Hand-over note after the visit to the line builder

They build assembly stations for gearboxes and axles and need an electric nutrunner spindle for fixed mounting. Several stand side by side in one plate, and some ride on robot arms. Their present tools stick out too far behind the plate. We would list it for other machine builders too and expect 400 a year. It is a premium tool: accuracy and uptime sell it, but cost still gets looked at.

What it must do
- Tighten to 50 Nm, run at 600 rpm, both directions. Full torque lasts under a second, one joint every ten seconds.
- Report torque and angle for every joint.
- 3/8 inch square drive to ISO 1174, for sockets up to 0.2 kg. The socket must follow the bolt over 50 mm, in any attitude.

What it must fit
- 42 mm frame class: neighbours stand 43 mm apart.
- At most 370 mm behind the plate and 230 mm high, connector included. At most 7 kg, for the robots.
- The plate is 15 mm thick, with a 32 mm pilot bore and three M6 screws on a 44.6 mm circle: one at the bottom, two at 42 degrees either side of the top. Screws go in from the front. Fully out, the square must reach at least 120 mm beyond the plate's front.
- Their controller feeds 400 V three-phase, earth, 24 V and an RS-485 pair through one cable, whose plug has an M33 x 2 male thread. The fitter must be able to point the cable roughly forward, rearward or to either side.

Surroundings: indoor factory, oil mist and metal dust. All metal that can be touched must be earthed to EN 60204-1.

Our works and regular suppliers cover machining, gear cutting, grinding, casting, forging, moulding, pressing, extrusion, welding, printing, heat treatment, coating and electronics.

# The design

**Getting it behind the plate in 370 mm**

I start with length. A two-stage reducer and a torque transducer that fit a 42 mm frame end about 180 mm behind the mounting face. A motor with its angle sensor adds about 155 mm, and a connector that can be turned adds about 100 mm. In one line that makes 435 mm, which is too long. So I fold the tool: the motor lies above the output line, points forward again, and a gear case at the rear joins the two.

The fold can come before or after the reduction. After it, a gear of 28.8 mm pitch diameter would carry 50 Nm / 14.4 mm = 3.5 kN on its teeth. Before it, the motor's 2.8 Nm gives about 190 N. I fold at motor speed and accept a pitch-line speed of 19 m/s.

The output line has a bracket on top that reaches 43 mm above its axis, and the motor's radius is 21 mm, so the axes must be more than 64 mm apart. Two gears would each be over 64 mm across, far outside the frame. Three could be about 36 mm at most inside a 42 mm case, which leaves 8 mm between motor and bracket and takes swing from the connector. Four equal gears, module 0.8 with 36 teeth, put the axes 86.4 mm apart and leave 22 mm. They are hobbed from heat-treated 42CrMo4, hardened on the flanks alone and honed last, and each runs in two 608 bearings.

**Fifty newton-metres inside a 40 mm line**

A 42 mm housing with 2.5 mm walls takes a frameless servo of 37 mm diameter. At 94 mm long it is rated at 3.4 Nm peak and 13,000 rpm. With 85 % efficiency the ratio must exceed 50 / (3.4 x 0.85) = 17.3, and speed keeps it under 13,000 / 600 = 21.7. Two planetary stages with suns of 13 teeth and a ring of 47 give (60/13)² = 21.3. Sixty divides by three, so three planets stand evenly. The motor then turns at 12,780 rpm, and its peak gives 3.4 x 21.3 x 0.85, a little over 61 Nm.

Both stages share one ring gear of module 0.6. In the second stage each planet spindle carries 50 Nm / 9.17 mm / 3 = 1.8 kN. With one long gear on a 4 mm spindle, bending would pass 700 MPa. I put two 10 mm gears on each spindle with a web of the carrier between them: 910 N per gear over a 10.4 mm span gives about 190 MPa. Each gear turns on its own needles, so the pair needs no timing.

For torque I could read motor current, but gear friction would spoil it. Gauges on the output shaft would need slip rings or telemetry. I measure the ring's reaction instead. The ring floats in its housings, and only a thin sleeve, whose teeth enter the ring's own, holds it against turning. The reaction is 50 - 50/21.3 = 47.7 Nm. On a waist of 19 mm outside and 17 mm inside that makes about 100 MPa of shear, a good signal from still gauges. Friction of the output bearings escapes this measurement. A resolver on the motor counts the angle and commutates the motor.

The housings are turned and bored from C45, milled to a lobed outline 40 mm wide, and blackened. I keep them steel because of the screws. The upper M6 x 80 screws pass the 15 mm plate and 57.5 mm of tool, and have 7.5 mm of thread left. The lowest hole has only 1.3 mm of metal beside it. At peak each of the three must hold 61 Nm / 3 / 22.3 mm = 0.9 kN by friction, so it needs about 7.6 kN of clamp at a coefficient of 0.12. The screws' class and tightening torque are still to be set for that.

**A socket that follows the bolt**

The holder slides on a splined spindle. Its spline keeps 16 mm of engagement when pushed fully in, so 50 Nm on a 12 mm pitch circle gives about 26 MPa on the teeth. Fully out, the bronze bush and the spline guide it over 34 mm, twice its 17 mm diameter. The spring pushes with 14 N when out and 30 N when in; holder and socket together weigh about 3 N, so it works upside down. The spindle's weakest section is the 10.4 mm relief beside the splines: 226 MPa at 50 Nm and 276 MPa at 61 Nm. Hardened and tempered 42CrMo4 yields in shear at about 430 MPa, so it carries a single tightening; fatigue at the relief's corners must be worked out before release.

**Joining two legs that don't quite line up**

The gear case and the reducer have bearings of their own, so their axes won't agree exactly. A loose quill with a hexagon at each end joins them. The case, lid, cap and motor housings are aluminium 6061, because they are bulky and hang behind the plate. The case is milled from a block with its four bearing seats bored in one set-up. At 400 a year a die-casting tool has little to earn back.

**A cable that may leave any way**

The connector turns about the motor's axis and about a second axis that leans forward 11 degrees. One nut clamps both turns. I estimate that 2 Nm on it gives 1.7 kN, which holds 7 Nm about the second axis; that is still to be tested. The first turn reaches 132 degrees each way, where the upper head meets the front plate. The second reaches 185 degrees each way, because the ring between the heads turns too, and its pin finds a stop in each head. The two heads and the socket behind them have curved hollow shapes, so I have them investment-cast in A356 and mill their fits, stops and holes. The clamped seats stay bare, so they earth one another.

The signal board lies in a pocket under the bracket bar, close to the gauges. The data and angle-sensor looms run from the motor's front end along an extruded sleeve above it, down the gear case, through the neck outside the quill's tube and up a groove into the bar. A rubber bung parts this way from the 400 V plug. The sleeve is aluminium and bedded in silicone, which alone would leave it without earth. So an M3 set screw in the cast socket, which is itself screwed to the motor's housing, presses on the sleeve's bare wall. At 0.1 Nm it pushes with about 0.1 / (0.2 x 0.003) = 170 N, and its 3 mm of steel add only 0.2 Ω mm²/m x 0.003 m / 5 mm² = 0.12 mΩ.

**Putting it together and opening it again**

Transducer, ring and carriers load into their housing from the front; spindle, spring, holder and nose follow. The bracket slides on from the rear with its board wired, and a shim takes up the length that the housings leave. The gear case follows on its neck, and its last three screws need a short L key. The motor then goes on, and the connector module is built on the bench and plugged in. For service the cap lifts off two loom plugs, two more plugs part the motor from its leads, and screws in the lid jack it off its dowels.

**Against the brief**

- Torque: to be tested. I calculate 61 Nm at peak and expect about 54 Nm when warm and worn.
- Speed: to be tested. 600 rpm takes 12,780 of the motor's 13,000 rpm, so under 2 % is in hand. Both directions: met, as servo, spur teeth, splines and hexagons drive alike either way.
- Duty: one second in ten averages 50 x √0.1 = 16 Nm for heating. I estimate 22 Nm continuous; to be tested.
- Torque and angle: both measured; accuracy to be tested.
- Square, socket and 50 mm of travel: met, with a 9.5 mm square, a hole for the socket's pin and 50 mm between the stops. Under full torque the socket won't follow the bolt, which misses the brief: at a friction of 0.1, 50 Nm on the spline's 6 mm radius resists with about 830 N, and the spring has 30 N at most. Its 14 N when out already gives way at 14 N x 6 mm / 0.1 = 0.8 Nm. Sockets must be deep enough to keep hold of the head meanwhile; how deep is to be worked out, and tested on the softest joint, before release.
- Reach: met, 134 mm beyond the plate with the holder fully out; pushed in, it is 84 mm.
- Width: met at 42 mm, with 1 mm to the neighbour while the connector lies in line.
- Length behind the plate: met, 328 mm. Height: met, about 204 mm with the connector pointing rearward.
- Mass: met, 6.1 kg.
- Plate pattern: met, with a 32 mm pilot and three M6 holes on a 44.6 mm circle. The 7.5 mm of thread and the 1.3 mm edge are its price.
- Cable direction: met rearward, 11 degrees off the axis. To the sides it works only where no neighbour stands there, and forward only where the plate ends lower than about 115 mm above the output. Elsewhere that misses the brief. I know no cheap cure, so before release the buyer must say whether rearward will do there; a no changes the connector.
- Supply and plug thread: met, with four power contacts for the phases and earth, four more for 24 V and RS-485, and M33 x 2 in the coupling ring. Whether the contacts match the buyer's plug isn't shown; I need its pin layout before release.
- Oil mist and metal dust: wiper, O-rings, shaft seal and sealant are in place; to be tested.
- Earth: to be tested on every tool, at the aluminium loom sleeve too. Its one set screw is the contact that I trust least, though only low-voltage looms run in the sleeve.
- Noise of the fast gears: no target, but a weak spot that I want measured.
- Uptime: not shown; the life of gears and bearings is to be worked out, then proved by an endurance run.
- Cost: not costed.

design.py (build123d, millimetres) builds the pieces and their assembly, and ends with product, the parts list, where each made piece names the folder of its shop programs. Its other words: bodies: what moves as one, the first standing still; joins: how the copies of a body hold; joints: a tree, each at 0 in the pose drawn; flexible: thin and springy; stops: copies that meet at the end of a range; couples: gears, screws, belts and cables; springs: their two ends; cables: drawn only; order: each copy with the way it comes from, and how far; show: about six seconds of the product at work; stands: false if it is held, hung or bolted down; mounted: what a wall, door or bench holds; planet: wheels on a carrier; yearly: how many are made in a year; spec: the ratings, loads, sizes and flows of such a product; drives: what moves each axis; tools: tool points with their payload. Part 1 of 3:

FILE: design.py
"""Folded fixtured nutrunner spindle: 42 mm frame, 50 Nm, 600 rpm, 3/8 inch drive with 50 mm of travel.

The output points to -y and the motor lies above it. A piece on the output line or the motor line is
built along its own z, which points rearward in the tool, with its y upward.
"""
from functools import cache
from math import acos, asin, atan2, cos, degrees, hypot, pi, radians, sin, sqrt, tan

from build123d import *


FIT = 0.04  # clearance of a spigot, off the shaft
RUN = 0.06  # clearance of a running fit, off the shaft
TIGHT, SLIP = 0.02, 0.02  # a hole for an m6 pin: under size where it is pressed, over size where it comes apart
NEEDLE_PLAY = 0.03  # a needle raceway's bore over size: 0.02 of radial clearance is left on an m6 pin
BUSH_TIGHT, BUSH_CLOSES = 0.06, 0.04  # interference of the bronze bush, and what its bore loses by it
SEAT_K5, SEAT_M5 = 0.005, 0.009  # bearing seats over size; the bearings on m5 seats have C3 clearance
END_PLAY = 0.2  # of bearings that lie between two housings
SAWN_PLAY = 0.8  # of a sawn length that lies between several housings
EDGE = 0.3  # chamfer on turned edges
LEAD = 0.5  # lead-in of seats and spigots
CLEAR = {2.5: 2.9, 3: 3.4, 4: 4.5, 6: 6.4}  # clearance holes
SINK_D = 6.8  # countersink for ISO 10642 M3
CORD, GLAND_W, GLAND_DEPTH = 1, 1.5, 0.8  # the swivel's O-rings, and their grooves
PITCH = {2.5: 0.45, 3: 0.5, 4: 0.7, 6: 1, 8: 1.25}

# The lobed section of the output line, and its tie screws
LINE_W, LOBE_D, KEEL_R = 40, 54.6, 4.5
TIE_R, TIE_ANGLE = 22.3, 42
UPPER_TIES = [(side * TIE_R * sin(radians(TIE_ANGLE)), TIE_R * cos(radians(TIE_ANGLE))) for side in (-1, 1)]
KEEL_TIE, CROWN_SCREW = (0, -TIE_R), (0, TIE_R)
TIES = [*UPPER_TIES, KEEL_TIE]
TIE_L, FLANGE_SCREW_L, KEEL_TIE_L = 70, 80, 140  # through a 15 mm mounting plate, the three front screws still have 7.5 of thread
SPIGOT_D, SPIGOT_L = 36.4, 3

# Lengths along the output line, and their stations behind the mounting face
FLANGE_T, FRONT_PLATE_T, BEARING_HOUSING_L, GEAR_HOUSING_L, SPACER_L = 9, 17, 31.5, 42.5, 9.5
LOBED_L, TRANSDUCER_HOUSING_L, REAR_PLATE_T, NECK_L, CASE_L = 47, 107, 11, 40.5, 60
Y_BEARING_HOUSING = FLANGE_T + FRONT_PLATE_T
Y_GEAR_HOUSING = Y_BEARING_HOUSING + BEARING_HOUSING_L
Y_SPACER = Y_GEAR_HOUSING + GEAR_HOUSING_L
Y_TRANSDUCER = Y_SPACER + SPACER_L
Y_REAR_PLATE = Y_TRANSDUCER + TRANSDUCER_HOUSING_L
Y_NECK = Y_REAR_PLATE + REAR_PLATE_T
Y_CASE = Y_NECK + NECK_L
AXIS_Z = LOBE_D / 2

# Nose and sliding holder
PILOT_D, PILOT_L, NOSE_L, NOSE_THREAD, NOSE_BORE, COLLAR_D = 32, 49, 72, 26, 21, 31.5
PASSAGE_D = 27
WIPER_D, WIPER_T, WIPER_SEAT_L, BUSH_L, Y_BUSH = 22, 3, 5, 15, -65
REACH, TRAVEL, HOLDER_D, HOLDER_L = 149, 50, 17, 118
SQUARE, SQUARE_L, SQUARE_CORNERS, PIN_HOLE_D, PIN_HOLE_AT = 9.5, 11, 12.4, 3.2, 6  # ISO 1174 square 10, 3/8 inch
SQUARE_RUN_OUT = 1.5  # radius with which the flats run out into the shoulder
HOLDER_BORE_L, HOLDER_SPLINE_L, HOLDER_COLLAR_D = 74, 18, 20
HOLDER_TAIL_L = 16  # carries the spline inside the spring, so that bush and spline guide the holder over two diameters when it is fully out
SPRING_D, SPRING_WIRE, SPRING_COILS, SPRING_L, SPRING_FREE = 19, 1.2, 12, 75, 120  # 14 N out, 30 N in
SPRING_PILOT_D, SPRING_PILOT_L = 15.8, 3
Y_SPRING = HOLDER_L - REACH - HOLDER_TAIL_L
Y_SPINDLE = HOLDER_L - REACH - HOLDER_BORE_L + TRAVEL
Y_SPINDLE_BEARINGS, SPINDLE_L = 30, 151
SPLINE = dict(module=0.6, teeth=20, pressure_angle=25, shift=0, backlash=0.12)  # play enough to slide after hardening
SPLINE_TIP, SPLINE_BORE, SPLINE_RELIEF, SPLINE_RECESS = 13, 11, 10.4, 13.5
SPLINE_FRONT, SPLINE_REAR = (4, 72), (135, SPINDLE_L)

# Ball bearings: bore, outside, width
B608, B6002, B6700 = (8, 22, 7), (15, 32, 9), (10, 15, 4)

# Reducer: two stages of (47 + 13) / 13 make 21.3 to 1
SUN = dict(module=0.6, teeth=13, pressure_angle=20, shift=0.3, backlash=0.04)
PLANET = dict(module=0.6, teeth=17, pressure_angle=20, shift=0, backlash=0.04)
RING = dict(module=0.6, teeth=47, pressure_angle=20, shift=0.3, backlash=0)
RING_BACKLASH = 0.2  # room for what the quench moves
STAGE = (RING["teeth"] + SUN["teeth"]) / SUN["teeth"]
PLANET_R, PLANET_ANGLES = 9.17, (90, 210, 330)
RING_D, RING_BORE, RING_ROOT, RING_L, RING_ROOM, Y_RING = 33.5, 27.6, 30.05, 51.5, 34, 98
CARRIER_D, SOCKET_D, SOCKET_L, Y_CARRIER = 27, 18, 13, 80
TWIN_W, TWIN_PIN, TWIN_PIN_L, TWIN_RACE, NEEDLE_L, GEAR_PLAY = 10, 4, 32, 6, 9.8, 0.2
WINDOW_W, WINDOW_AT, WINDOW_FLOOR, WEB_L, SUN_ROOM = 14.6, 21, 2, 4, 9.8
WINDOW_L = TWIN_W + 2 * GEAR_PLAY
WINDOWS = [WINDOW_AT + k * (WINDOW_L + WEB_L) for k in range(2)]
CARRIER_L = WINDOWS[-1] + WINDOW_L + WEB_L
PLANET_W, PLANET_PIN, PLANET_CAGE, FIRST_CARRIER_T, WASHER_T = 7, 3, 5, 6, 0.5
Y_TWINS = [Y_CARRIER + window + GEAR_PLAY for window in WINDOWS]
Y_FIRST_CARRIER = Y_CARRIER + CARRIER_L + WASHER_T + 0.1
Y_PLANET = Y_FIRST_CARRIER + FIRST_CARRIER_T + GEAR_PLAY
Y_SLEEVE = Y_PLANET + PLANET_W + WASHER_T + 0.4
SECOND_SUN_L = Y_FIRST_CARRIER + FIRST_CARRIER_T - Y_CARRIER - WINDOW_AT
INPUT_SUN_W, INPUT_SUN_L, CUP_DEPTH, CUP_RELIEF = 8, 58, 9, 2

# Torque transducer
SLEEVE_TEETH_L, WAIST_D, WAIST_BORE, WAIST_END, SLEEVE_D, SLEEVE_L = 5, 19, 17, 22.5, 31, 30.5
SLEEVE_HOLE_R, DOWEL_D = 12.5, 4
INPUT_PASSAGE_D, SLEEVE_LIP_L = 13.5, 3  # the input bearing's outer ring lies between the sleeve's lip and the housing's shoulder
SLEEVE_SCREWS, SLEEVE_DOWELS = ([(SLEEVE_HOLE_R * cos(radians(a)), SLEEVE_HOLE_R * sin(radians(a))) for a in (first, first + 180)] for first in (0, 60))
Y_INPUT_BEARING = Y_SLEEVE + SLEEVE_L
Y_SLEEVE_SCREWS, Y_GAUGE = 189, 158
GAUGE_WAY_R, GAUGE_WAY_D, GAUGE_NOTCH_W, GAUGE_PLUG_L = 12.8, 5, 4, 14  # the gauges' leads and plug leave rearward, along the axis
HEX, HEX_BLANK, HEX_PLAY, COUPLING_D, COUPLING_L = 6, 6.8, 0.05, 10.5, 24

# Side details of the housings
Y_GREASE_SCREW, PLATE_SLOT, Y_PLATE_SLOT = 95, (11, 5, 0.8), 93
FLUTE_D, FLUTE_R = 12.4, 23.3

# Bracket
BRACKET_TOP, BAR_T = 43, 15.5
SHIM_T = 0.5  # picked in steps of 0.05 to fill the gap that the four housings leave at the bar's front
Y_BAR = Y_BEARING_HOUSING + SHIM_T
BAR_L = Y_REAR_PLATE - Y_BAR
BAR_SCREWS = [(-14.5, 35.5), (14.5, 35.5)]
NOTCH_W, NOTCH_FLOOR, PLATE_BORE = 7, 38, 18
GROOVE_W, GROOVE_DEPTH, GROOVE_TOP = 11, 7.5, 36.5  # the looms and their plugs are laid in here, between neck and bar
GROOVE_COVER, GROOVE_COVER_AT, GROOVE_COVER_R = (16, 13), 23.5, 2
POCKET_W, POCKET_L, POCKET_DEPTH, POCKET_AT = 24, 150, 11, BAR_L / 2  # with room for a loop of each loom
BOARD_L, BOARD_W, BOARD_T, BOARD_AT, BOARD_SEAT, BOARD_HOLES = 96, 22, 1.6, 86, 8.5, [(0, -33), (0, 33)]
BOARD_R, BOARD_HOLE_D = 2, 2.7
COVER_L, COVER_W, COVER_T = 175, 36, 1
COVER_HOLES = [(x, y) for x in (-15, 15) for y in (-73, 0, 73)]
LOOM_D, LOOM_X, LOOM_AT = 2, 2.2, 5.2  # the two looms lie side by side, and so high in the bar

# Neck adapter
NECK_D, NECK_FLANGE_T, NECK_REAR_D, NECK_BORE, NECK_SPIGOT_L = 22, 5, 37.5, 17, 2
NECK_FRONT_SCREWS = [(16 * cos(radians(a)), 16 * sin(radians(a))) for a in (30, 150, 270)]
NECK_REAR_SCREWS = [(14.6 * cos(radians(a)), 14.6 * sin(radians(a))) for a in (90, 210, 330)]
QUILL_TUBE, QUILL_TUBE_SEAT_L, LOOM_R = (8, 10), 12, 7.3  # the looms pass through the neck outside this tube

# Transfer case: four equal spur gears in a row
TRANSFER = dict(module=0.8, teeth=36, pressure_angle=20, shift=0, backlash=0.06)
GEAR_STEP, GEAR_W, GEAR_AT, GEAR_STUB_L = TRANSFER["module"] * TRANSFER["teeth"], 10, 39, 23
GEAR_CENTRES = [(0, k * GEAR_STEP) for k in range(4)]
OFFSET = 3 * GEAR_STEP
MOTOR_D, CASE_W, CASE_BOTTOM, CASE_CHAMFER, CASE_BLEND = 42, 39, 18.5, 8.2, 8.5
CROWN_W, CROWN_SIDE, CROWN_H, CROWN_R = 38, 13, 22.5, 6.5  # the case's top, under the cap
GEAR_ROOM_D, LID_W, LID_T, MOTOR_PILOT_D, COUPLING_ROOM_L = 31.6, 34.4, 10.5, 24, 24
LID_SCREWS = [(side * 12.5, (k + 0.5) * GEAR_STEP) for side, k in ((1, 0), (-1, 1), (1, 1), (-1, 2))]
LID_DOWELS = [(side * 14, (k + 0.5) * GEAR_STEP) for side, k in ((-1, 0), (1, 2))]
GREASE_PORTS = [(0, (k + 0.5) * GEAR_STEP) for k in (0, 2)]  # over the outer meshes
GREASE_PLUG_L = 8  # each plug seats on its countersunk head, short of the gears
PORT_D, PORT_AT, PORT_DEPTH, SHAFT_D, SHAFT_AT = 13, 31.5, 5, 10, 16.5
CAP_W, CAP_TOP, CAP_SIDE, CAP_NOSE_L, CAP_NOSE_UNDER, CAP_EDGE = 26.5, 43.6, 13.6, 31.5, 17.6, 0.6
CAP_RELIEF = 0.3  # the cap bears on the crown, under its screws; its skirts end so far above the case's ledges, on sealant
CAP_SCREWS, CAP_WASHER = [(-6.3, 41), (6.3, 41)], (4.1, 7, 1.2)
CAP_SCREW_L = 28  # their holes open over the top gear, so the tips stay inside the thread
DATA_PLUG, RESOLVER_PLUG, LOOM_PLUG_X, LOOM_PLUG_AT = (3.5, 5.5, 10), (3.5, 9.5, 10), 2.6, 0.5  # on the case, under the cap

# Motor leg
Y_MOTOR_FLANGE, Y_MOTOR, Y_RESOLVER_HOUSING, Y_SOCKET, Y_HEAD_END = 260.5, 148, 106, 46, 5.5
Y_MOTOR_SEAM, SEAM_W, SEAM_DEPTH = 201, 0.5, 0.2
MOTOR_L, MOTOR_FLANGE_T = Y_MOTOR_FLANGE - Y_MOTOR, Y_CASE - Y_MOTOR_FLANGE
RESOLVER_HOUSING_L, SOCKET_HOUSING_L = Y_MOTOR - Y_RESOLVER_HOUSING, Y_RESOLVER_HOUSING - Y_SOCKET
MOTOR_SPIGOT_L, STATOR_D, STATOR_BORE, STATOR_L, Y_STATOR = 7.5, 37, 22.6, 94, 157.5
# Three countersunk screws at each end of the motor housing clock the leg and take the stator's reaction
JOINT_ANGLES, JOINT_SCREW_AT, JOINT_SCREW_SUNK, JOINT_THREAD_L = (90, 250, 290), 4.8, 0.3, 4.6
ROTOR_D, ROTOR_L, ROTOR_SEAT, Y_ROTOR, Y_ROTOR_SHAFT, ROTOR_SHAFT_L = 21.6, 80, 12, 164.5, 124, 158
Y_FREE_BEARING, WAVE_GAP, Y_DRIVE_BEARING, Y_RESOLVER, RESOLVER = 147.5, 1.5, 254, 126, (6, 20, 16)
MOTOR_SCREWS = [(15.2 * cos(radians(a)), 15.2 * sin(radians(a))) for a in (45, 135, 225, 315)]
MOTOR_DOWEL, MOTOR_DOWEL_D, MOTOR_DOWEL_DEPTH = (16, 0), 2.5, 5
LEAD_HOLES = [(14.6 * cos(radians(a)), 14.6 * sin(radians(a))) for a in (270, 0)]  # one for the phases, one for the thermistor
MOTOR_PLUG, MOTOR_PLUG_AT, SENSOR_PLUG, SENSOR_PLUG_AT = (14, 6.5, 12), (0, -12), (9, 10, 8), (10.7, 0)
SOCKET_SEAT_D, SOCKET_SEAT_L, EARTH_SCREW = 36, 10, (-12.5, 0)
SIDE_SCREW_AT, SIDE_SCREW_ANGLES, SIDE_SCREW_R = 4.3, (48, 132), 21.3
WIRE_SLEEVE_D, WIRE_SLEEVE_WALL, WIRE_SLEEVE_AT, WIRE_SLEEVE_L, WIRE_SLEEVE_IN = 22, 1.5, 30.6, 148, 6
BUNG_T, BUNG_SQUEEZE, BUNG_HOLES = 2.5, 0.3, [(side * LOOM_X, WIRE_SLEEVE_AT) for side in (-1, 1)]
HUMP_R, HUMP_FLANK_R, HUMP_BROW, HUMP_SLOPE = 12.6, 50, 33.2, 17.5

# Connector swivel. Heights are measured along axis B from where it crosses the motor's axis.
Y_SWIVEL, SWIVEL_TILT, SWIVEL_D, HEAD_END_D, HEAD_TAPER_L = 28, 11, 36.4, 38, 13
BAND_AT, BAND_L, SECOND_HEAD_L, SECOND_HEAD_TOP_D, SECOND_HEAD_STRAIGHT = 22.5, 16.5, 25, 29.6, 7.5
SWIVEL_NECK_D, SWIVEL_NECK_L, THRUST_D, THRUST_BORE = 31, 12, 26, 20
BAND_SEAT_D, BAND_SEAT_L, BAND_BORE, BAND_LAND_D, STOP_PIN_D = 33, 5.5, 27, 24, 2.5
DOUBLE_PIN_D, DOUBLE_PIN_L, STOP_R, STOP_DEPTH = 3, 10, 14.8, 2.5  # 2.25 in each head, and the nut can back off only 1
BAND_STOP_D = 31.5  # the end of each head's spigot, in which its stop is cut, passes the O-ring without touching
NECK_GLAND_AT, BAND_GLAND_AT, WASHER_GLAND_AT = 4.4, 0.8, 1  # from the shoulder of each joint
LOST_MOTION, SWIVEL_B = 35, 150  # degrees each way, on the first head and on the second
STOP_A_R, STOP_ROOM_D, STOP_ROOM_L, LOCK_RING_AT = 18.2, 39.4, 3.5, 7  # the axial pin stands in the middle of the head's wall
EAR_TOP, EAR_BACK, SPINDLE_FOOT, LOCK_SPINDLE_L = -6.5, 11.3, -13, 82.5
EAR_SCREW_AT, LOCK_FLATS, LOCK_FLATS_L, SPINDLE_SLEEVE = -9.3, 5, (7, 17), (6 + FIT, 7, 61.2)
WASHER_H, NUT_D, NUT_H, NUT_FLUTES = 2.6, 12.5, 5, 12
JACK_AT, JACK_TUBE_D, JACK_FROM, JACK_D, JACK_L, COUPLING_RING_L = 16.4, 32.4, 20, 35, 27, 49
JACK_SEAT_D, JACK_SEAT_L, JACK_BARREL_D, JACK_BARREL_L, INSERT_D, INSERT_L = 28, 9, 26, 62, 22, 16
PLUG_THREAD = 33  # M33 x 2 for the cable's plug
JACK_SCREW_ANGLES, JACK_POCKET_D, JACK_POCKET_R = (0, 270), 4.1, 12.5  # two M4 set screws stand 1.5 deep in pockets of the spigot
SWIVEL_A = 132  # each way, until the second head meets the bracket; its stop pins would meet only at 172
CAST_STOCK, CORE_R, BROW_R, BOSS_BLEND, TUBE_BLEND = 1, 1.5, 1, 1.5, 3


# ---------------------------------------------------------------- sketches that the pieces share
def contour(start, *steps, bore=False):
    """Points (r, z) of a stepped shaft or bore. A step is (diameter, its end, chamfer); two diameters
    make a cone. Corners that stand out are chamfered, except beside a groove, whose chamfer is 0."""
    way, points, z = -1 if bore else 1, [], start
    steps = [((d if isinstance(d, tuple) else (d, d)), end, c[0] if c else EDGE) for d, end, *c in steps]
    for k, ((d0, d1), end, c) in enumerate(steps):
        for d, at, near, along in ((d0, z, k - 1, 1), (d1, end, k + 1, -1)):
            if 0 <= near < len(steps):
                rise = way * (d - steps[near][0][near < k]) / 2
                size = min(c, rise) if steps[near][2] and rise > 0.15 else 0
            else:
                size = c
            size *= d0 == d1
            corner = [(d / 2 - way * size, at), (d / 2, at + along * size)][::along]
            points += [p for p in corner if not points or hypot(p[0] - points[-1][0], p[1] - points[-1][1]) > 1e-6]
        z = end
    return [p for k, p in enumerate(points) if not k or p != points[k - 1]]


def ring_section(*points):
    """A face through points (r, z), to be revolved about z."""
    return Face(Wire.make_polygon([(r, 0, z) for r, z in points]))


def half_section(outside, inside=None):
    """The face between an outer and an inner contour, to be revolved about z."""
    ends = [(0, outside[-1][1]), *(inside or [])[::-1], (0, outside[0][1])]
    if inside and abs(inside[-1][1] - outside[-1][1]) < 1e-6:
        ends.pop(0)
    if inside and abs(inside[0][1] - outside[0][1]) < 1e-6:
        ends.pop()
    return ring_section(*outside, *ends)


def tip_d(gear):
    return gear["module"] * (gear["teeth"] + 2 + 2 * gear["shift"])


def toothed(gear, tip=None, root=None, hub=False):
    """Outline of involute teeth, one of them pointing along +y. With hub, the opening that takes them."""
    m, z, angle = gear["module"], gear["teeth"], radians(gear["pressure_angle"])
    tip, root = (tip or tip_d(gear)) / 2, (root or tip_d(gear) - 4.5 * m) / 2
    base = m * z / 2 * cos(angle)
    thick = m * (pi / 2 + 2 * gear["shift"] * tan(angle)) + gear["backlash"] * (0.5 if hub else -1)

    def spot(r, tooth, side):
        roll = acos(base / max(r, base))
        turn = pi / 2 + 2 * pi * tooth / z + side * (thick / (m * z) + tan(angle) - angle - tan(roll) + roll)
        return Vector(r * cos(turn), r * sin(turn))

    heel = root + (0 if hub else m / 4)  # a hobbed gap is round at its root
    foot, edges = max(heel, base), []
    for k in range(z):
        for side in (-1, 1):
            edges.append(Edge.make_three_point_arc(*(spot(r, k, side) for r in (foot, (foot + tip) / 2, tip))))
            if heel < base:
                edges.append(Edge.make_line(spot(heel, k, side), spot(foot, k, side)))
        edges.append(Edge.make_three_point_arc(*(spot(tip, k, side) for side in (-1, 0, 1))))
        edges.append(Edge.make_three_point_arc(spot(heel, k, 1), spot(root, k + 0.5, 0), spot(heel, k + 1, -1)))
    return Face(Wire(edges))


def tooth_gaps(gear, tip=None):
    """What the hob takes from a blank."""
    return Face(Wire.make_circle(tip_d(gear)), [toothed(gear, (tip or tip_d(gear)) + 0.02).outer_wire()])


def spline_hub():
    return toothed(SPLINE, SPLINE_TIP + 0.16, SPLINE_BORE, hub=True)


def sun_hub():
    return toothed(SUN, tip_d(SUN) + 0.1, SUN_HUB_BORE, hub=True)


def ring_teeth(bore=RING_BORE):
    return toothed({**RING, "backlash": RING_BACKLASH}, RING_ROOT, bore, hub=True)


@cache
def keeled(top):
    """The output line's outline: flat sides up to top, and below the axis a round that runs out into the keel."""
    lean = asin((LINE_W / 2 - KEEL_R) / TIE_R)
    with BuildSketch(mode=Mode.PRIVATE) as outline:
        with BuildLine():
            side = Line((LINE_W / 2, top), (LINE_W / 2, 0))
            belly = CenterArc((0, 0), LINE_W / 2, 0, -degrees(lean))
            flat = Line(belly @ 1, (KEEL_R * cos(lean), -TIE_R - KEEL_R * sin(lean)))
            RadiusArc(flat @ 1, (0, -TIE_R - KEEL_R), KEEL_R)
            Line((0, top), side @ 0)
            mirror(about=Plane.YZ)
        make_face()
    return outline.sketch


@cache
def lobed():
    return keeled(LOBE_D) & Face(Wire.make_circle(LOBE_D / 2))


def plane_at(z, way=1):
    """A plane across the piece's axis; holes go into the piece against its normal."""
    return Plane(origin=(0, 0, z), x_dir=(1, 0, 0), z_dir=(0, 0, way))


def holes(points, d, start, end):
    """Round holes along z."""
    with Locations(*[(x, y, (start + end) / 2) for x, y in points]):
        Cylinder(d / 2, abs(end - start), mode=Mode.SUBTRACT)


def radial(angle, r, z):
    """A plane that looks outward at that angle round the axis, r from it."""
    out = Vector(cos(radians(angle)), sin(radians(angle)))
    return Plane(origin=out * r + Vector(0, 0, z), x_dir=(0, 0, 1), z_dir=out)


def drilled(d, depth):
    """A blind hole with its drill point, going down from z = 0."""
    return Solid.revolve(ring_section((0, 0), (d / 2, 0), (d / 2, -depth), (0, -depth - 0.18 * d)), 360, Axis.Z)


def reamed(d, depth):
    """A blind reamed hole, going down from z = 0, with the drill's run-on under it."""
    return Solid.make_cylinder(d / 2, depth, plane_at(0, -1)).fuse(drilled(d - 0.2, depth + 0.6))


def tapped(size, depth):
    """A blind tapped hole, going down from z = 0: the thread, and three pitches of core hole under it."""
    return Solid.make_cylinder(size / 2, depth, plane_at(0, -1)).fuse(drilled(size - PITCH[size], depth + 3 * PITCH[size]))


def sink(hole, points, z, way):
    """Cuts that hole at each point of the face at z, which looks along way."""
    add([Pos(x, y, z) * Rot(0 if way > 0 else 180, 0, 0) * hole for x, y in points], mode=Mode.SUBTRACT)


def end_edges(part, *stations):
    """The outer edges of the faces at those stations."""
    faces = [f for f in part.faces().filter_by(Plane.XY) if any(abs(f.center().Z - z) < 1e-6 for z in stations)]
    return [e for f in faces if f.bounding_box().size.Y > LOBE_D - 2 for e in f.outer_wire().edges()]


# ---------------------------------------------------------------- nose and holder
HOLDER = (
    contour(0, ((SQUARE - 0.4, SQUARE_CORNERS), 1.2, 0), (SQUARE_CORNERS, SQUARE_L, 0), ((SQUARE_CORNERS, HOLDER_D - RUN), SQUARE_L + 2),
            (HOLDER_D - RUN, SQUARE_L + 6), (HOLDER_D - 0.7, SQUARE_L + 7, 0), (HOLDER_D - RUN, REACH + Y_BUSH + BUSH_L),
            (HOLDER_COLLAR_D, HOLDER_L - HOLDER_TAIL_L), (SPRING_PILOT_D, HOLDER_L, LEAD)),
    [(0, HOLDER_L - HOLDER_BORE_L), *contour(HOLDER_L - HOLDER_BORE_L, (SPLINE_RECESS, HOLDER_L - HOLDER_SPLINE_L, 0), (SPLINE_BORE, HOLDER_L, 0), bore=True)])
CENTRE_HOLE_D = 2.4


def square_drive():
    with BuildSketch(mode=Mode.PRIVATE) as square:
        RectangleRounded(SQUARE, SQUARE, LEAD)
    return square.sketch


def make_socket_holder():
    with BuildPart() as holder:
        revolve(half_section(*HOLDER), Axis.Z)
        with BuildPart(mode=Mode.SUBTRACT) as flats:
            with BuildSketch():
                Circle(HOLDER_D)
                add(square_drive(), mode=Mode.SUBTRACT)
            extrude(amount=SQUARE_L + SQUARE_RUN_OUT)
            fillet(flats.faces().sort_by(Axis.Z)[-1].inner_wires()[0].edges(), SQUARE_RUN_OUT)
        extrude(Pos(0, 0, HOLDER_L) * spline_hub(), HOLDER_SPLINE_L, dir=(0, 0, -1), mode=Mode.SUBTRACT)
        with Locations(radial(90, 0, PIN_HOLE_AT)):
            Cylinder(PIN_HOLE_D / 2, HOLDER_D, mode=Mode.SUBTRACT)
        Cone(CENTRE_HOLE_D / 2, 0, CENTRE_HOLE_D / 2, align=(Align.CENTER, Align.CENTER, Align.MIN), mode=Mode.SUBTRACT)
    return holder.part


NOSE = (
    contour(-NOSE_L, (NOSE_THREAD, -PILOT_L - 2, LEAD), (NOSE_THREAD - 1.5, -PILOT_L, 0), (PILOT_D - FIT, 0, LEAD), (LOBE_D, FLANGE_T, 0),
            (PASSAGE_D - FIT, FLANGE_T + SPIGOT_L, LEAD)),
    contour(-NOSE_L, (WIPER_D, WIPER_SEAT_L - NOSE_L), (HOLDER_D + 1, Y_BUSH), (NOSE_BORE, FLANGE_T + SPIGOT_L, LEAD), bore=True))
CROWN_SINK = (7.5, 4)


def make_nose():
    with BuildPart() as nose:
        revolve(half_section(*NOSE), Axis.Z)
        extrude(Pos(0, 0, -NOSE_L) * keeled(LOBE_D), 2 * NOSE_L, dir=(0, 0, 1), mode=Mode.INTERSECT)
        holes(TIES, CLEAR[6], 0, FLANGE_T)
        holes([CROWN_SCREW], CLEAR[4], 0, FLANGE_T)
        holes([CROWN_SCREW], CROWN_SINK[0], 0, CROWN_SINK[1])
    return nose.part


COLLAR_L = NOSE_L - PILOT_L
NOSE_COLLAR = (contour(0, (COLLAR_D, COLLAR_L, 0.7)), contour(0, (NOSE_THREAD, COLLAR_L), bore=True))  # guards the nose's thread


def make_nose_collar():
    with BuildPart() as collar:
        revolve(half_section(*NOSE_COLLAR), Axis.Z)
    return collar.part


GUIDE_BUSH = (contour(0, (NOSE_BORE + BUSH_TIGHT, BUSH_L, LEAD)), contour(0, (HOLDER_D + BUSH_CLOSES, BUSH_L), bore=True))


def make_guide_bush():
    with BuildPart() as bush:
        revolve(half_section(*GUIDE_BUSH), Axis.Z)
    return bush.part


def make_holder_spring():
    with BuildPart() as spring:
        with BuildSketch():
            Circle(SPRING_D / 2)
            Circle(SPRING_D / 2 - SPRING_WIRE, mode=Mode.SUBTRACT)
        extrude(amount=SPRING_L)
    return spring.part


SPINDLE_COLLAR = Y_SPRING + SPRING_L - Y_SPINDLE
SPINDLE_SEAT = Y_SPINDLE_BEARINGS - Y_SPINDLE
SPINDLE_GROOVE = SPINDLE_SEAT + 2 * B6002[2]
OUTPUT_SPINDLE = (
    contour(0, (SPLINE_RELIEF, SPLINE_FRONT[0], LEAD), (SPLINE_TIP, SPLINE_FRONT[1], LEAD), (SPLINE_RELIEF, SPINDLE_COLLAR - SPRING_PILOT_L, 0),
            (SPRING_PILOT_D, SPINDLE_COLLAR), (SPRING_D + 0.5, SPINDLE_SEAT), (B6002[0] + SEAT_M5, SPINDLE_GROOVE), (14.3, SPINDLE_GROOVE + 1.1, 0),
            (B6002[0], SPINDLE_GROOVE + 4, LEAD), (SPLINE_TIP, SPINDLE_GROOVE + 16), (SPLINE_RELIEF, SPLINE_REAR[0], 0), (SPLINE_TIP, SPINDLE_L, LEAD)), None)


def make_output_spindle():
    with BuildPart() as spindle:
        revolve(half_section(*OUTPUT_SPINDLE), Axis.Z)
        for start, end in (SPLINE_FRONT, SPLINE_REAR):
            extrude(Pos(0, 0, start) * tooth_gaps(SPLINE, SPLINE_TIP), end - start, dir=(0, 0, 1), mode=Mode.SUBTRACT)
    return spindle.part


# ---------------------------------------------------------------- housings of the output line
PLATE_RECESS, CROWN_THREAD_L = (B6002[1], SPIGOT_L + 0.3), 9


def make_front_plate():
    with BuildPart() as plate:
        extrude(keeled(BRACKET_TOP), FRONT_PLATE_T, dir=(0, 0, 1))
        holes([(0, 0)], PASSAGE_D, 0, FRONT_PLATE_T)
        holes([(0, 0)], PLATE_RECESS[0], FRONT_PLATE_T - PLATE_RECESS[1], FRONT_PLATE_T)
        chamfer([e for e in plate.edges().filter_by(GeomType.CIRCLE) if (round(e.radius * 2), e.center().Z) in ((PASSAGE_D, 0), (PLATE_RECESS[0], FRONT_PLATE_T))], EDGE)
        holes(TIES + BAR_SCREWS, CLEAR[6], 0, FRONT_PLATE_T)
        sink(tapped(4, CROWN_THREAD_L), [CROWN_SCREW], 0, -1)
    return plate.part


BEARING_HOUSING = (
    contour(-SPIGOT_L, (PLATE_RECESS[0] - FIT, 0, LEAD), (LOBE_D, BEARING_HOUSING_L, 0)),
    contour(-SPIGOT_L, (PASSAGE_D, Y_SPINDLE_BEARINGS - Y_BEARING_HOUSING), (B6002[1], BEARING_HOUSING_L, 0.8), bore=True))


def make_bearing_housing():
    with BuildPart() as housing:
        revolve(half_section(*BEARING_HOUSING), Axis.Z)
        extrude(Pos(0, 0, -SPIGOT_L) * keeled(LOBE_D), LOBE_D, dir=(0, 0, 1), mode=Mode.INTERSECT)
        chamfer(end_edges(housing.part, BEARING_HOUSING_L), EDGE)
        holes(TIES, CLEAR[6], 0, BEARING_HOUSING_L)
    return housing.part


GEAR_HOUSING_NOSE = Y_SPINDLE_BEARINGS + 2 * B6002[2] + END_PLAY - Y_GEAR_HOUSING
GEAR_HOUSING_BORE, FLANGE_THREAD_L, TIE_THREAD_L = 29, 24, 16
GEAR_HOUSING = (
    contour(GEAR_HOUSING_NOSE, (B6002[1] - FIT, -6, LEAD), (B6002[1] - 2.4, -4, 0), (B6002[1] - FIT, 0), (LOBE_D, GEAR_HOUSING_L, 0),
            (SPIGOT_D - FIT, GEAR_HOUSING_L + SPIGOT_L)),
    contour(GEAR_HOUSING_NOSE, (PASSAGE_D - 1, 6), (GEAR_HOUSING_BORE, Y_RING - GEAR_PLAY - Y_GEAR_HOUSING), (RING_ROOM, GEAR_HOUSING_L + SPIGOT_L), bore=True))
KEEL_ANGLE = 180 + degrees(asin((LINE_W / 2 - KEEL_R) / TIE_R))
PLATE_PLANE = Plane(radial(KEEL_ANGLE, LINE_W / 2, Y_PLATE_SLOT - Y_GEAR_HOUSING).location * Pos(0, -4))


def countersunk(rim):
    """Seat of a countersunk head, going down from z = 0, with a rim of that height above it."""
    head = SINK_D / 2
    return Solid.revolve(ring_section((0, rim), (head, rim), (head, 0), (0, -head)), 360, Axis.Z)


def make_gear_housing():
    with BuildPart() as housing:
        revolve(half_section(*GEAR_HOUSING), Axis.Z)
        extrude(Pos(0, 0, GEAR_HOUSING_NOSE) * keeled(LOBE_D), 2 * LOBE_D, dir=(0, 0, 1), mode=Mode.INTERSECT)
        holes([KEEL_TIE], CLEAR[6], 0, GEAR_HOUSING_L)
        holes(UPPER_TIES, 6 - PITCH[6], 0, GEAR_HOUSING_L)
        holes(UPPER_TIES, 6, 0, FLANGE_THREAD_L)
        holes(UPPER_TIES, 6, GEAR_HOUSING_L - TIE_THREAD_L, GEAR_HOUSING_L)
        for angle in (0, 180):  # grease ports
            with Locations(radial(angle, LINE_W / 2, Y_GREASE_SCREW - Y_GEAR_HOUSING)):
                Cylinder(1.5, 16, mode=Mode.SUBTRACT)
                add(countersunk(1), mode=Mode.SUBTRACT)
        with BuildSketch(PLATE_PLANE):  # seat of the rating plate
            SlotOverall(*PLATE_SLOT[:2])
        extrude(amount=-PLATE_SLOT[2], mode=Mode.SUBTRACT)
    return housing.part


SPACER_RING = (
    contour(0, (LOBE_D, SPACER_L, 0), (SPIGOT_D - FIT, SPACER_L + SPIGOT_L)),
    contour(0, (SPIGOT_D, SPIGOT_L + 0.3), (RING_ROOM, SPACER_L + SPIGOT_L), bore=True))


def make_spacer_ring():
    with BuildPart() as spacer:
        revolve(half_section(*SPACER_RING), Axis.Z)
        extrude(keeled(LOBE_D), LOBE_D, dir=(0, 0, 1), mode=Mode.INTERSECT)
        holes(TIES, CLEAR[6], 0, SPACER_L)
    return spacer.part


SLEEVE_FLOOR, KEEL_RELIEF_L, KEEL_THREAD_L, NECK_THREAD_L = Y_INPUT_BEARING - Y_TRANSDUCER, 8, 32, 9
QUILL_TUBE_FLOOR = TRANSDUCER_HOUSING_L + NECK_SPIGOT_L - QUILL_TUBE_SEAT_L
INPUT_PASSAGE_END = QUILL_TUBE_FLOOR - 7
TRANSDUCER_HOUSING = (
    contour(0, (LOBE_D, LOBED_L, 0), (LINE_W, TRANSDUCER_HOUSING_L), (PLATE_BORE - FIT, TRANSDUCER_HOUSING_L + NECK_SPIGOT_L)),
    contour(0, (SPIGOT_D, SPIGOT_L + 0.3), (RING_ROOM, Y_RING + RING_L + GEAR_PLAY - Y_TRANSDUCER), (SLEEVE_D, SLEEVE_FLOOR, 0.8),
            (B6700[1], SLEEVE_FLOOR + B6700[2] + END_PLAY), (INPUT_PASSAGE_D, INPUT_PASSAGE_END, 0), (QUILL_TUBE[0], QUILL_TUBE_FLOOR, 0),
            (QUILL_TUBE[1] + FIT, TRANSDUCER_HOUSING_L + NECK_SPIGOT_L), bore=True))
FLUTES = [(x * FLUTE_R / TIE_R, y * FLUTE_R / TIE_R) for x, y in UPPER_TIES]
SLEEVE_SCREW_SINK, SLEEVE_DOWEL_SINK, SLEEVE_DOWEL_DEPTH = 6, 5, 6


def make_transducer_housing():
    with BuildPart() as housing:
        revolve(half_section(*TRANSDUCER_HOUSING), Axis.Z)
        extrude(keeled(LOBE_D), 2 * TRANSDUCER_HOUSING_L, dir=(0, 0, 1), mode=Mode.INTERSECT)
        holes(UPPER_TIES, CLEAR[6], 0, LOBED_L)
        holes(FLUTES, FLUTE_D, LOBED_L, TRANSDUCER_HOUSING_L)
        sink(tapped(6, KEEL_THREAD_L), [KEEL_TIE], 0, -1)
        holes([KEEL_TIE], CLEAR[6], 0, KEEL_RELIEF_L)
        sink(tapped(4, NECK_THREAD_L), NECK_FRONT_SCREWS, TRANSDUCER_HOUSING_L, 1)
        holes(SLEEVE_DOWELS, DOWEL_D - TIGHT, SLEEVE_FLOOR, TRANSDUCER_HOUSING_L)
        holes(SLEEVE_SCREWS, CLEAR[3], SLEEVE_FLOOR, TRANSDUCER_HOUSING_L)
        holes(SLEEVE_SCREWS, SLEEVE_SCREW_SINK, Y_SLEEVE_SCREWS - Y_TRANSDUCER, TRANSDUCER_HOUSING_L)
        holes(SLEEVE_DOWELS, SLEEVE_DOWEL_SINK, Y_SLEEVE_SCREWS - Y_TRANSDUCER, TRANSDUCER_HOUSING_L)
        holes([(0, GAUGE_WAY_R)], GAUGE_WAY_D, SLEEVE_FLOOR, TRANSDUCER_HOUSING_L)
    return housing.part


@cache
def rear_plate_outline():
    with BuildSketch(mode=Mode.PRIVATE) as outline:
        Circle(LINE_W / 2)
        Rectangle(LINE_W, BRACKET_TOP, align=(Align.CENTER, Align.MIN))
    return outline.sketch


def loom_groove():
    with BuildSketch(mode=Mode.PRIVATE) as groove:
        RectangleRounded(GROOVE_W, GROOVE_TOP, 3.2, align=(Align.CENTER, Align.MIN))
    return groove.sketch


def groove_cover_outline(play=0):
    with BuildSketch(mode=Mode.PRIVATE) as outline:
        with Locations((0, GROOVE_COVER_AT)):
            RectangleRounded(GROOVE_COVER[0] + play, GROOVE_COVER[1] + play, GROOVE_COVER_R)
    return outline.sketch


def make_groove_cover():
    """Shuts the groove where it passes from the housing to the bar, and is caught under both."""
    with BuildPart() as cover:
        extrude(groove_cover_outline(), COVER_T, dir=(0, 0, 1))
    return cover.part


def make_rear_plate():
    with BuildPart() as plate:
        extrude(rear_plate_outline(), REAR_PLATE_T, dir=(0, 0, 1))
        holes([(0, 0)], PLATE_BORE, 0, REAR_PLATE_T)
        holes([(0, 0)], NECK_D, REAR_PLATE_T - NECK_SPIGOT_L - 0.5, REAR_PLATE_T)
        chamfer([e for e in plate.edges().filter_by(GeomType.CIRCLE) if (round(e.radius * 2), e.center().Z) in ((PLATE_BORE, 0), (NECK_D, REAR_PLATE_T))], EDGE)
        holes(BAR_SCREWS, CLEAR[6], 0, REAR_PLATE_T)
        holes(NECK_FRONT_SCREWS, CLEAR[4], 0, REAR_PLATE_T)
        extrude(loom_groove(), GROOVE_DEPTH, dir=(0, 0, 1), mode=Mode.SUBTRACT)
        extrude(groove_cover_outline(COVER_PLAY), COVER_T, dir=(0, 0, 1), mode=Mode.SUBTRACT)
        with Locations((0, NOTCH_FLOOR)):
            Box(NOTCH_W, BRACKET_TOP, REAR_PLATE_T, align=(Align.CENTER, Align.MIN, Align.MIN), mode=Mode.SUBTRACT)
    return plate.part


BAR_UNDER, BOARD_POST_D, POCKET_R, COVER_PLAY = BRACKET_TOP - BAR_T, 6, 4.5, 0.4
BAR_THREAD_L, POST_THREAD_L, COVER_THREAD_L = 11, 4, 5
BAR_END_HOLES = [(x, y - BAR_UNDER) for x, y in BAR_SCREWS]
BAR_POCKET = Plane(origin=(0, 0, POCKET_AT), x_dir=(1, 0, 0), z_dir=(0, -1, 0))
BOARD_POSTS = [(x, y + BOARD_AT - POCKET_AT) for x, y in BOARD_HOLES]


def cover_outline(play=0, past=0):
    """Round at the front, and square at the bar's rear end or so far past it."""
    with BuildSketch(mode=Mode.PRIVATE) as outline:
        with Locations((0, BAR_L - POCKET_AT + past)):
            Rectangle(COVER_W + play, COVER_L + play / 2 + past, align=(Align.CENTER, Align.MAX))
        fillet(outline.vertices().group_by(Axis.Y)[0], POCKET_R)
    return outline.sketch


def loom_channel():
    """From the pocket out through the bar's rear end."""
    with BuildSketch(mode=Mode.PRIVATE) as channel:
        with Locations((0, (POCKET_L + BAR_L) / 4)):
            Rectangle(GROOVE_W, (BAR_L - POCKET_L) / 2 + 2 * GROOVE_W)
    return channel.sketch


def make_bracket_bar():
    """Its origin is in the middle of the lower front edge. The pocket in its underside holds the board."""
    with BuildPart() as bar:
        Box(LINE_W, BAR_T, BAR_L, align=(Align.CENTER, Align.MIN, Align.MIN))
        with BuildSketch(BAR_POCKET):
            RectangleRounded(POCKET_W, POCKET_L, POCKET_R)
        extrude(amount=-POCKET_DEPTH, mode=Mode.SUBTRACT)
        with BuildSketch(BAR_POCKET):
            add(cover_outline(COVER_PLAY))
        extrude(amount=-COVER_T, mode=Mode.SUBTRACT)
        with BuildSketch(BAR_POCKET.offset(-BOARD_SEAT)):
            with Locations(*BOARD_POSTS):
                Circle(BOARD_POST_D / 2)
        extrude(amount=BOARD_SEAT - POCKET_DEPTH)
        add([BAR_POCKET * Pos(x, y, -BOARD_SEAT) * tapped(2.5, POST_THREAD_L) for x, y in BOARD_POSTS], mode=Mode.SUBTRACT)
        add([BAR_POCKET * Pos(x, y, -COVER_T) * tapped(2.5, COVER_THREAD_L) for x, y in COVER_HOLES], mode=Mode.SUBTRACT)
        with BuildSketch(BAR_POCKET):
            add(loom_channel())
        extrude(amount=BAR_UNDER - GROOVE_TOP, mode=Mode.SUBTRACT)
        sink(tapped(6, BAR_THREAD_L), BAR_END_HOLES, 0, -1)
        sink(tapped(6, BAR_THREAD_L), BAR_END_HOLES, BAR_L, 1)
    return bar.part


def make_bar_shim():
    with BuildPart() as shim:
        with BuildSketch():
            Rectangle(LINE_W, BAR_T, align=(Align.CENTER, Align.MIN))
            with Locations(*BAR_END_HOLES):
                Circle(CLEAR[6] / 2, mode=Mode.SUBTRACT)
        extrude(amount=SHIM_T)
    return shim.part


def make_board_cover():
    with BuildPart() as cover:
        with BuildSketch():
            add(cover_outline(past=-0.1))
            with Locations(*COVER_HOLES):
                Circle(CLEAR[2.5] / 2, mode=Mode.SUBTRACT)
        extrude(amount=COVER_T)
    return cover.part


def make_signal_board():
    with BuildPart() as board:
        with BuildSketch():
            RectangleRounded(BOARD_W, BOARD_L, BOARD_R)
            with Locations(*BOARD_HOLES):
                Circle(BOARD_HOLE_D / 2, mode=Mode.SUBTRACT)
        extrude(amount=BOARD_T)
    return board.part


NECK_ADAPTER = (
    contour(-NECK_SPIGOT_L, (NECK_D - FIT, 0), (LINE_W, NECK_FLANGE_T), (NECK_D, NECK_L - NECK_FLANGE_T, 0), (NECK_REAR_D, NECK_L), (NECK_D - FIT, NECK_L + NECK_SPIGOT_L)),
    contour(-NECK_SPIGOT_L, (NECK_BORE, NECK_L + NECK_SPIGOT_L), bore=True))


def make_neck_adapter():
    with BuildPart() as neck:
        revolve(half_section(*NECK_ADAPTER), Axis.Z)
        holes(NECK_FRONT_SCREWS, CLEAR[4], 0, NECK_FLANGE_T)
        holes(NECK_REAR_SCREWS, CLEAR[4], NECK_L - NECK_FLANGE_T, NECK_L)
        holes(NECK_REAR_SCREWS, CLEAR[4], 0, NECK_FLANGE_T)  # for the driver
    return neck.part


Y_QUILL_TUBE = Y_TRANSDUCER + QUILL_TUBE_FLOOR
QUILL_TUBE_L = Y_CASE + NECK_SPIGOT_L - Y_QUILL_TUBE


def make_quill_tube():
    """Parts the turning quill and its grease from the looms"""
    with BuildPart() as tube:
        with BuildSketch():
            Circle(QUILL_TUBE[1] / 2)
            Circle(QUILL_TUBE[0] / 2, mode=Mode.SUBTRACT)
        extrude(amount=QUILL_TUBE_L)
    return tube.part


# ---------------------------------------------------------------- reducer and transducer
PLANET_CENTRES = [(PLANET_R * cos(radians(a)), PLANET_R * sin(radians(a))) for a in PLANET_ANGLES]
RING_GEAR = (contour(0, (RING_D, RING_L)), contour(0, (RING_BORE, RING_L, 0), bore=True))


def make_ring_gear():
    with BuildPart() as ring:
        revolve(half_section(*RING_GEAR), Axis.Z)
        extrude(ring_teeth(), RING_L, dir=(0, 0, 1), mode=Mode.SUBTRACT)
    return ring.part


SOCKET_FLOOR, CARRIER_BORE, WINDOW_R, TWIN_PIN_DEPTH = Y_SPINDLE + SPINDLE_L - Y_CARRIER, 6, 1.6, TWIN_PIN_L + 0.3
OUTPUT_CARRIER = (
    contour(0, (SOCKET_D, SOCKET_L - 1, LEAD), ((SOCKET_D, CARRIER_D), WINDOW_AT - 4), (CARRIER_D, CARRIER_L)),
    contour(0, (SPLINE_BORE, SOCKET_L, 0), (SPLINE_RECESS, SOCKET_FLOOR, 0), (CARRIER_BORE, WINDOW_AT - GEAR_PLAY, 0), (SUN_ROOM, CARRIER_L), bore=True))


def make_output_carrier():
    with BuildPart() as carrier:
        revolve(half_section(*OUTPUT_CARRIER), Axis.Z)
        extrude(spline_hub(), SOCKET_L, dir=(0, 0, 1), mode=Mode.SUBTRACT)
        with BuildSketch(*[radial(a, WINDOW_FLOOR, window + WINDOW_L / 2) for a in PLANET_ANGLES for window in WINDOWS]):
            RectangleRounded(WINDOW_L, WINDOW_W, WINDOW_R)
        extrude(amount=CARRIER_D / 2, mode=Mode.SUBTRACT)
        sink(reamed(TWIN_PIN - TIGHT, TWIN_PIN_DEPTH), PLANET_CENTRES, CARRIER_L, 1)
    return carrier.part


TWIN_GEAR = (contour(0, (tip_d(PLANET), TWIN_W)), contour(0, (TWIN_RACE + NEEDLE_PLAY, TWIN_W, 0.2), bore=True))
FIRST_PLANET = (contour(0, (tip_d(PLANET), PLANET_W)), contour(0, (PLANET_CAGE + NEEDLE_PLAY, PLANET_W), bore=True))
SECOND_SUN = (contour(0, (tip_d(SUN), SECOND_SUN_L)), None)
INPUT_SEAT = Y_INPUT_BEARING - Y_PLANET
INPUT_SUN = (
    contour(0, (tip_d(SUN), INPUT_SUN_W), (6.4, 22, 0), (B6700[0], INPUT_SEAT - 3), (11.5, INPUT_SEAT, 0.2), (B6700[0] + SEAT_M5, INPUT_SEAT + B6700[2] + 1), (9.8, INPUT_SUN_L)),
    [(0, INPUT_SUN_L - CUP_DEPTH - CUP_RELIEF), (HEX / 2, INPUT_SUN_L - CUP_DEPTH - CUP_RELIEF), (HEX / 2, INPUT_SUN_L)])


def make_twin_gear():
    with BuildPart() as gear:
        revolve(half_section(*TWIN_GEAR), Axis.Z)
        extrude(tooth_gaps(PLANET), TWIN_W, dir=(0, 0, 1), mode=Mode.SUBTRACT)
    return gear.part

def make_first_planet():
    with BuildPart() as gear:
        revolve(half_section(*FIRST_PLANET), Axis.Z)
        extrude(tooth_gaps(PLANET), PLANET_W, dir=(0, 0, 1), mode=Mode.SUBTRACT)
    return gear.part


def make_second_sun():
    with BuildPart() as sun:
        revolve(half_section(*SECOND_SUN), Axis.Z)
        extrude(tooth_gaps(SUN), SECOND_SUN_L, dir=(0, 0, 1), mode=Mode.SUBTRACT)
    return sun.part


def make_input_sun():
    with BuildPart() as sun:
        revolve(half_section(*INPUT_SUN), Axis.Z)
        extrude(tooth_gaps(SUN), INPUT_SUN_W, dir=(0, 0, 1), mode=Mode.SUBTRACT)
        with BuildSketch(plane_at(INPUT_SUN_L)):
            RegularPolygon((HEX + HEX_PLAY) / 2, 6, major_radius=False)
        extrude(amount=-CUP_DEPTH, mode=Mode.SUBTRACT)
    return sun.part


SUN_HUB_BORE = 7.2
FIRST_CARRIER = (contour(0, (CARRIER_D - 0.5, FIRST_CARRIER_T)), contour(0, (SUN_HUB_BORE, FIRST_CARRIER_T, 0), bore=True))


def make_first_carrier():
    with BuildPart() as carrier:
        revolve(half_section(*FIRST_CARRIER), Axis.Z)
        extrude(sun_hub(), FIRST_CARRIER_T, dir=(0, 0, 1), mode=Mode.SUBTRACT)
        holes(PLANET_CENTRES, PLANET_PIN - TIGHT, 0, FIRST_CARRIER_T)
    return carrier.part


THRUST_WASHER = (RING_BORE - 0.4, SUN_ROOM)


def make_thrust_washer():
    with BuildPart() as washer:
        with BuildSketch():
            Circle(THRUST_WASHER[0] / 2)
            Circle(THRUST_WASHER[1] / 2, mode=Mode.SUBTRACT)
        extrude(amount=WASHER_T)
    return washer.part


TORQUE_SLEEVE = (
    contour(0, (tip_d(RING), SLEEVE_TEETH_L), (WAIST_D, WAIST_END, 0), (SLEEVE_D - 0.3, SLEEVE_L, LEAD)),
    contour(0, (WAIST_BORE, SLEEVE_L - SLEEVE_LIP_L), (INPUT_PASSAGE_D, SLEEVE_L, 0), bore=True))


def rim_slot(at, width):
    """A slot from that point out through the rim of a flange."""
    with BuildSketch(mode=Mode.PRIVATE) as slot:
        SlotCenterPoint(Vector(at) * 1.3, at, width)
    return slot.sketch


def sleeve_slots():
    """One for the second dowel, reaching a little further in than it stands, and one for the gauges' leads."""
    return [rim_slot(Vector(SLEEVE_DOWELS[1]) * 0.97, DOWEL_D + SLIP), rim_slot((0, GAUGE_WAY_R - 0.5), GAUGE_NOTCH_W)]


def make_torque_sleeve():
    """One dowel in a hole locates it, and the other, in a slot, only stops it turning; its rim stands clear of the bore."""
    with BuildPart() as sleeve:
        revolve(half_section(*TORQUE_SLEEVE), Axis.Z)
        extrude(tooth_gaps(RING), SLEEVE_TEETH_L, dir=(0, 0, 1), mode=Mode.SUBTRACT)
        holes(SLEEVE_SCREWS, 3, WAIST_END, SLEEVE_L)
        holes(SLEEVE_DOWELS[:1], DOWEL_D + SLIP, WAIST_END, SLEEVE_L)
        for slot in sleeve_slots():
            extrude(Pos(0, 0, WAIST_END) * slot, SLEEVE_L - WAIST_END, dir=(0, 0, 1), mode=Mode.SUBTRACT)
    return sleeve.part


# ---------------------------------------------------------------- transfer gears and couplings
Y_QUILL = Y_PLANET + INPUT_SUN_L - CUP_DEPTH
QUILL_L = Y_CASE + GEAR_AT - GEAR_STUB_L - SAWN_PLAY - Y_QUILL
QUILL_D, QUILL_HEX, QUILL_HEX_L = 7, 5.9, 15
QUILL_SHAFT = (contour(0, (QUILL_D, QUILL_L, 0.8)), None)


def hexagon_end(start, end, across=HEX):
    """Cuts six flats on a shaft's end."""
    with BuildSketch(plane_at(start), mode=Mode.PRIVATE) as corners:
        Circle(across)
        RegularPolygon(across / 2, 6, major_radius=False, mode=Mode.SUBTRACT)
    extrude(corners.sketch, end - start, mode=Mode.SUBTRACT)


def make_quill_shaft():
    """A floating shaft: each end has 0.15 of play in its greased socket, so it is a flexible coupling between the case's bearings and the sun's."""
    with BuildPart() as quill:
        revolve(half_section(*QUILL_SHAFT), Axis.Z)
        for start in (0, QUILL_L - QUILL_HEX_L):
            hexagon_end(start, start + QUILL_HEX_L, QUILL_HEX)
    return quill.part


COUPLING_SLEEVE = (contour(0, (COUPLING_D, COUPLING_L, LEAD)), contour(0, (HEX, COUPLING_L, LEAD), bore=True))


def make_coupling_sleeve():
    with BuildPart() as sleeve:
        revolve(half_section(*COUPLING_SLEEVE), Axis.Z)
        with BuildSketch():
            RegularPolygon((HEX + HEX_PLAY) / 2, 6, major_radius=False)
        extrude(amount=COUPLING_L, mode=Mode.SUBTRACT)
    return sleeve.part


HEX_L, JOURNAL = 11, 1 + B608[2]
JOURNAL_D, STUB_D = B608[0] + SEAT_K5, B608[0] + SEAT_M5
GEAR_BODY = [(11, 0), (tip_d(TRANSFER), GEAR_W), (11, GEAR_W + 1)]
IDLER_GEAR = (contour(-JOURNAL, (JOURNAL_D, -1), *GEAR_BODY, (JOURNAL_D, GEAR_W + JOURNAL)), None)
TRANSFER_GEAR = (contour(-GEAR_STUB_L, (HEX_BLANK, HEX_L - GEAR_STUB_L, LEAD), (STUB_D, -1), *GEAR_BODY, (STUB_D, GEAR_W + JOURNAL)), None)


def make_idler_gear():
    with BuildPart() as gear:
        revolve(half_section(*IDLER_GEAR), Axis.Z)
        extrude(tooth_gaps(TRANSFER), GEAR_W, dir=(0, 0, 1), mode=Mode.SUBTRACT)
    return gear.part


def make_transfer_gear():
    with BuildPart() as gear:
        revolve(half_section(*TRANSFER_GEAR), Axis.Z)
        extrude(tooth_gaps(TRANSFER), GEAR_W, dir=(0, 0, 1), mode=Mode.SUBTRACT)
        hexagon_end(-GEAR_STUB_L, HEX_L - GEAR_STUB_L)
    return gear.part


# ---------------------------------------------------------------- transfer case
@cache
def case_outline():
    """Flat sides that swell to the motor's round at its axis, and run on straight above it."""
    with BuildSketch(mode=Mode.PRIVATE) as outline:
        with Locations((0, -CASE_BOTTOM)):
            Rectangle(CASE_W, CASE_BOTTOM + OFFSET, align=(Align.CENTER, Align.MIN))
        chamfer(outline.vertices().group_by(Axis.Y)[0], CASE_CHAMFER)
        with Locations((0, OFFSET)):
            Circle(MOTOR_D / 2)
            Rectangle(MOTOR_D, CROWN_H, align=(Align.CENTER, Align.MIN))
        fillet([v for v in outline.vertices() if OFFSET - 10 < v.Y < OFFSET - 1], CASE_BLEND)
    return outline.sketch


def roof(width, side, top):
    """A gabled section standing on y = 0: upright to side, then 45 degrees up to top."""
    ridge = width / 2 - (top - side)
    return Face(Wire.make_polygon([(-width / 2, 0), (width / 2, 0), (width / 2, side), (ridge, top), (-ridge, top), (-width / 2, side)]))


def crown(play=0):
    """The case's top, which the cap straddles."""
    with BuildSketch(mode=Mode.PRIVATE) as section:
        add(roof(CROWN_W + play, CROWN_SIDE, CROWN_H))
        fillet([v for v in section.vertices() if v.Y > 0], CROWN_R)
    return section.sketch


@cache
def gear_room():
    with BuildSketch(mode=Mode.PRIVATE) as room:
        with Locations(*GEAR_CENTRES):
            Circle(GEAR_ROOM_D / 2)
        fillet([v for v in room.vertices() if abs(v.X) < GEAR_ROOM_D / 3], 2)
    return room.sketch


def lid_outline(play=0):
    with BuildSketch(mode=Mode.PRIVATE) as outline:
        with Locations((0, OFFSET / 2)):
            SlotCenterToCenter(OFFSET, LID_W - play, rotation=90)
    return outline.sketch


LID_AT, GEAR_FLOOR, SEAT_FLOOR, SHOULDER_D = CASE_L - LID_T, GEAR_AT - 0.5, GEAR_AT - JOURNAL, 18
LID_DOWEL_D, LID_DOWEL_L, LID_DOWEL_DEPTH, CAP_HOLE_DEPTH = 3, 10, 5.5, 10
LID_THREAD_L, CASE_THREAD_L, MOTOR_SCREW_THREAD_L = 9, 8, 7
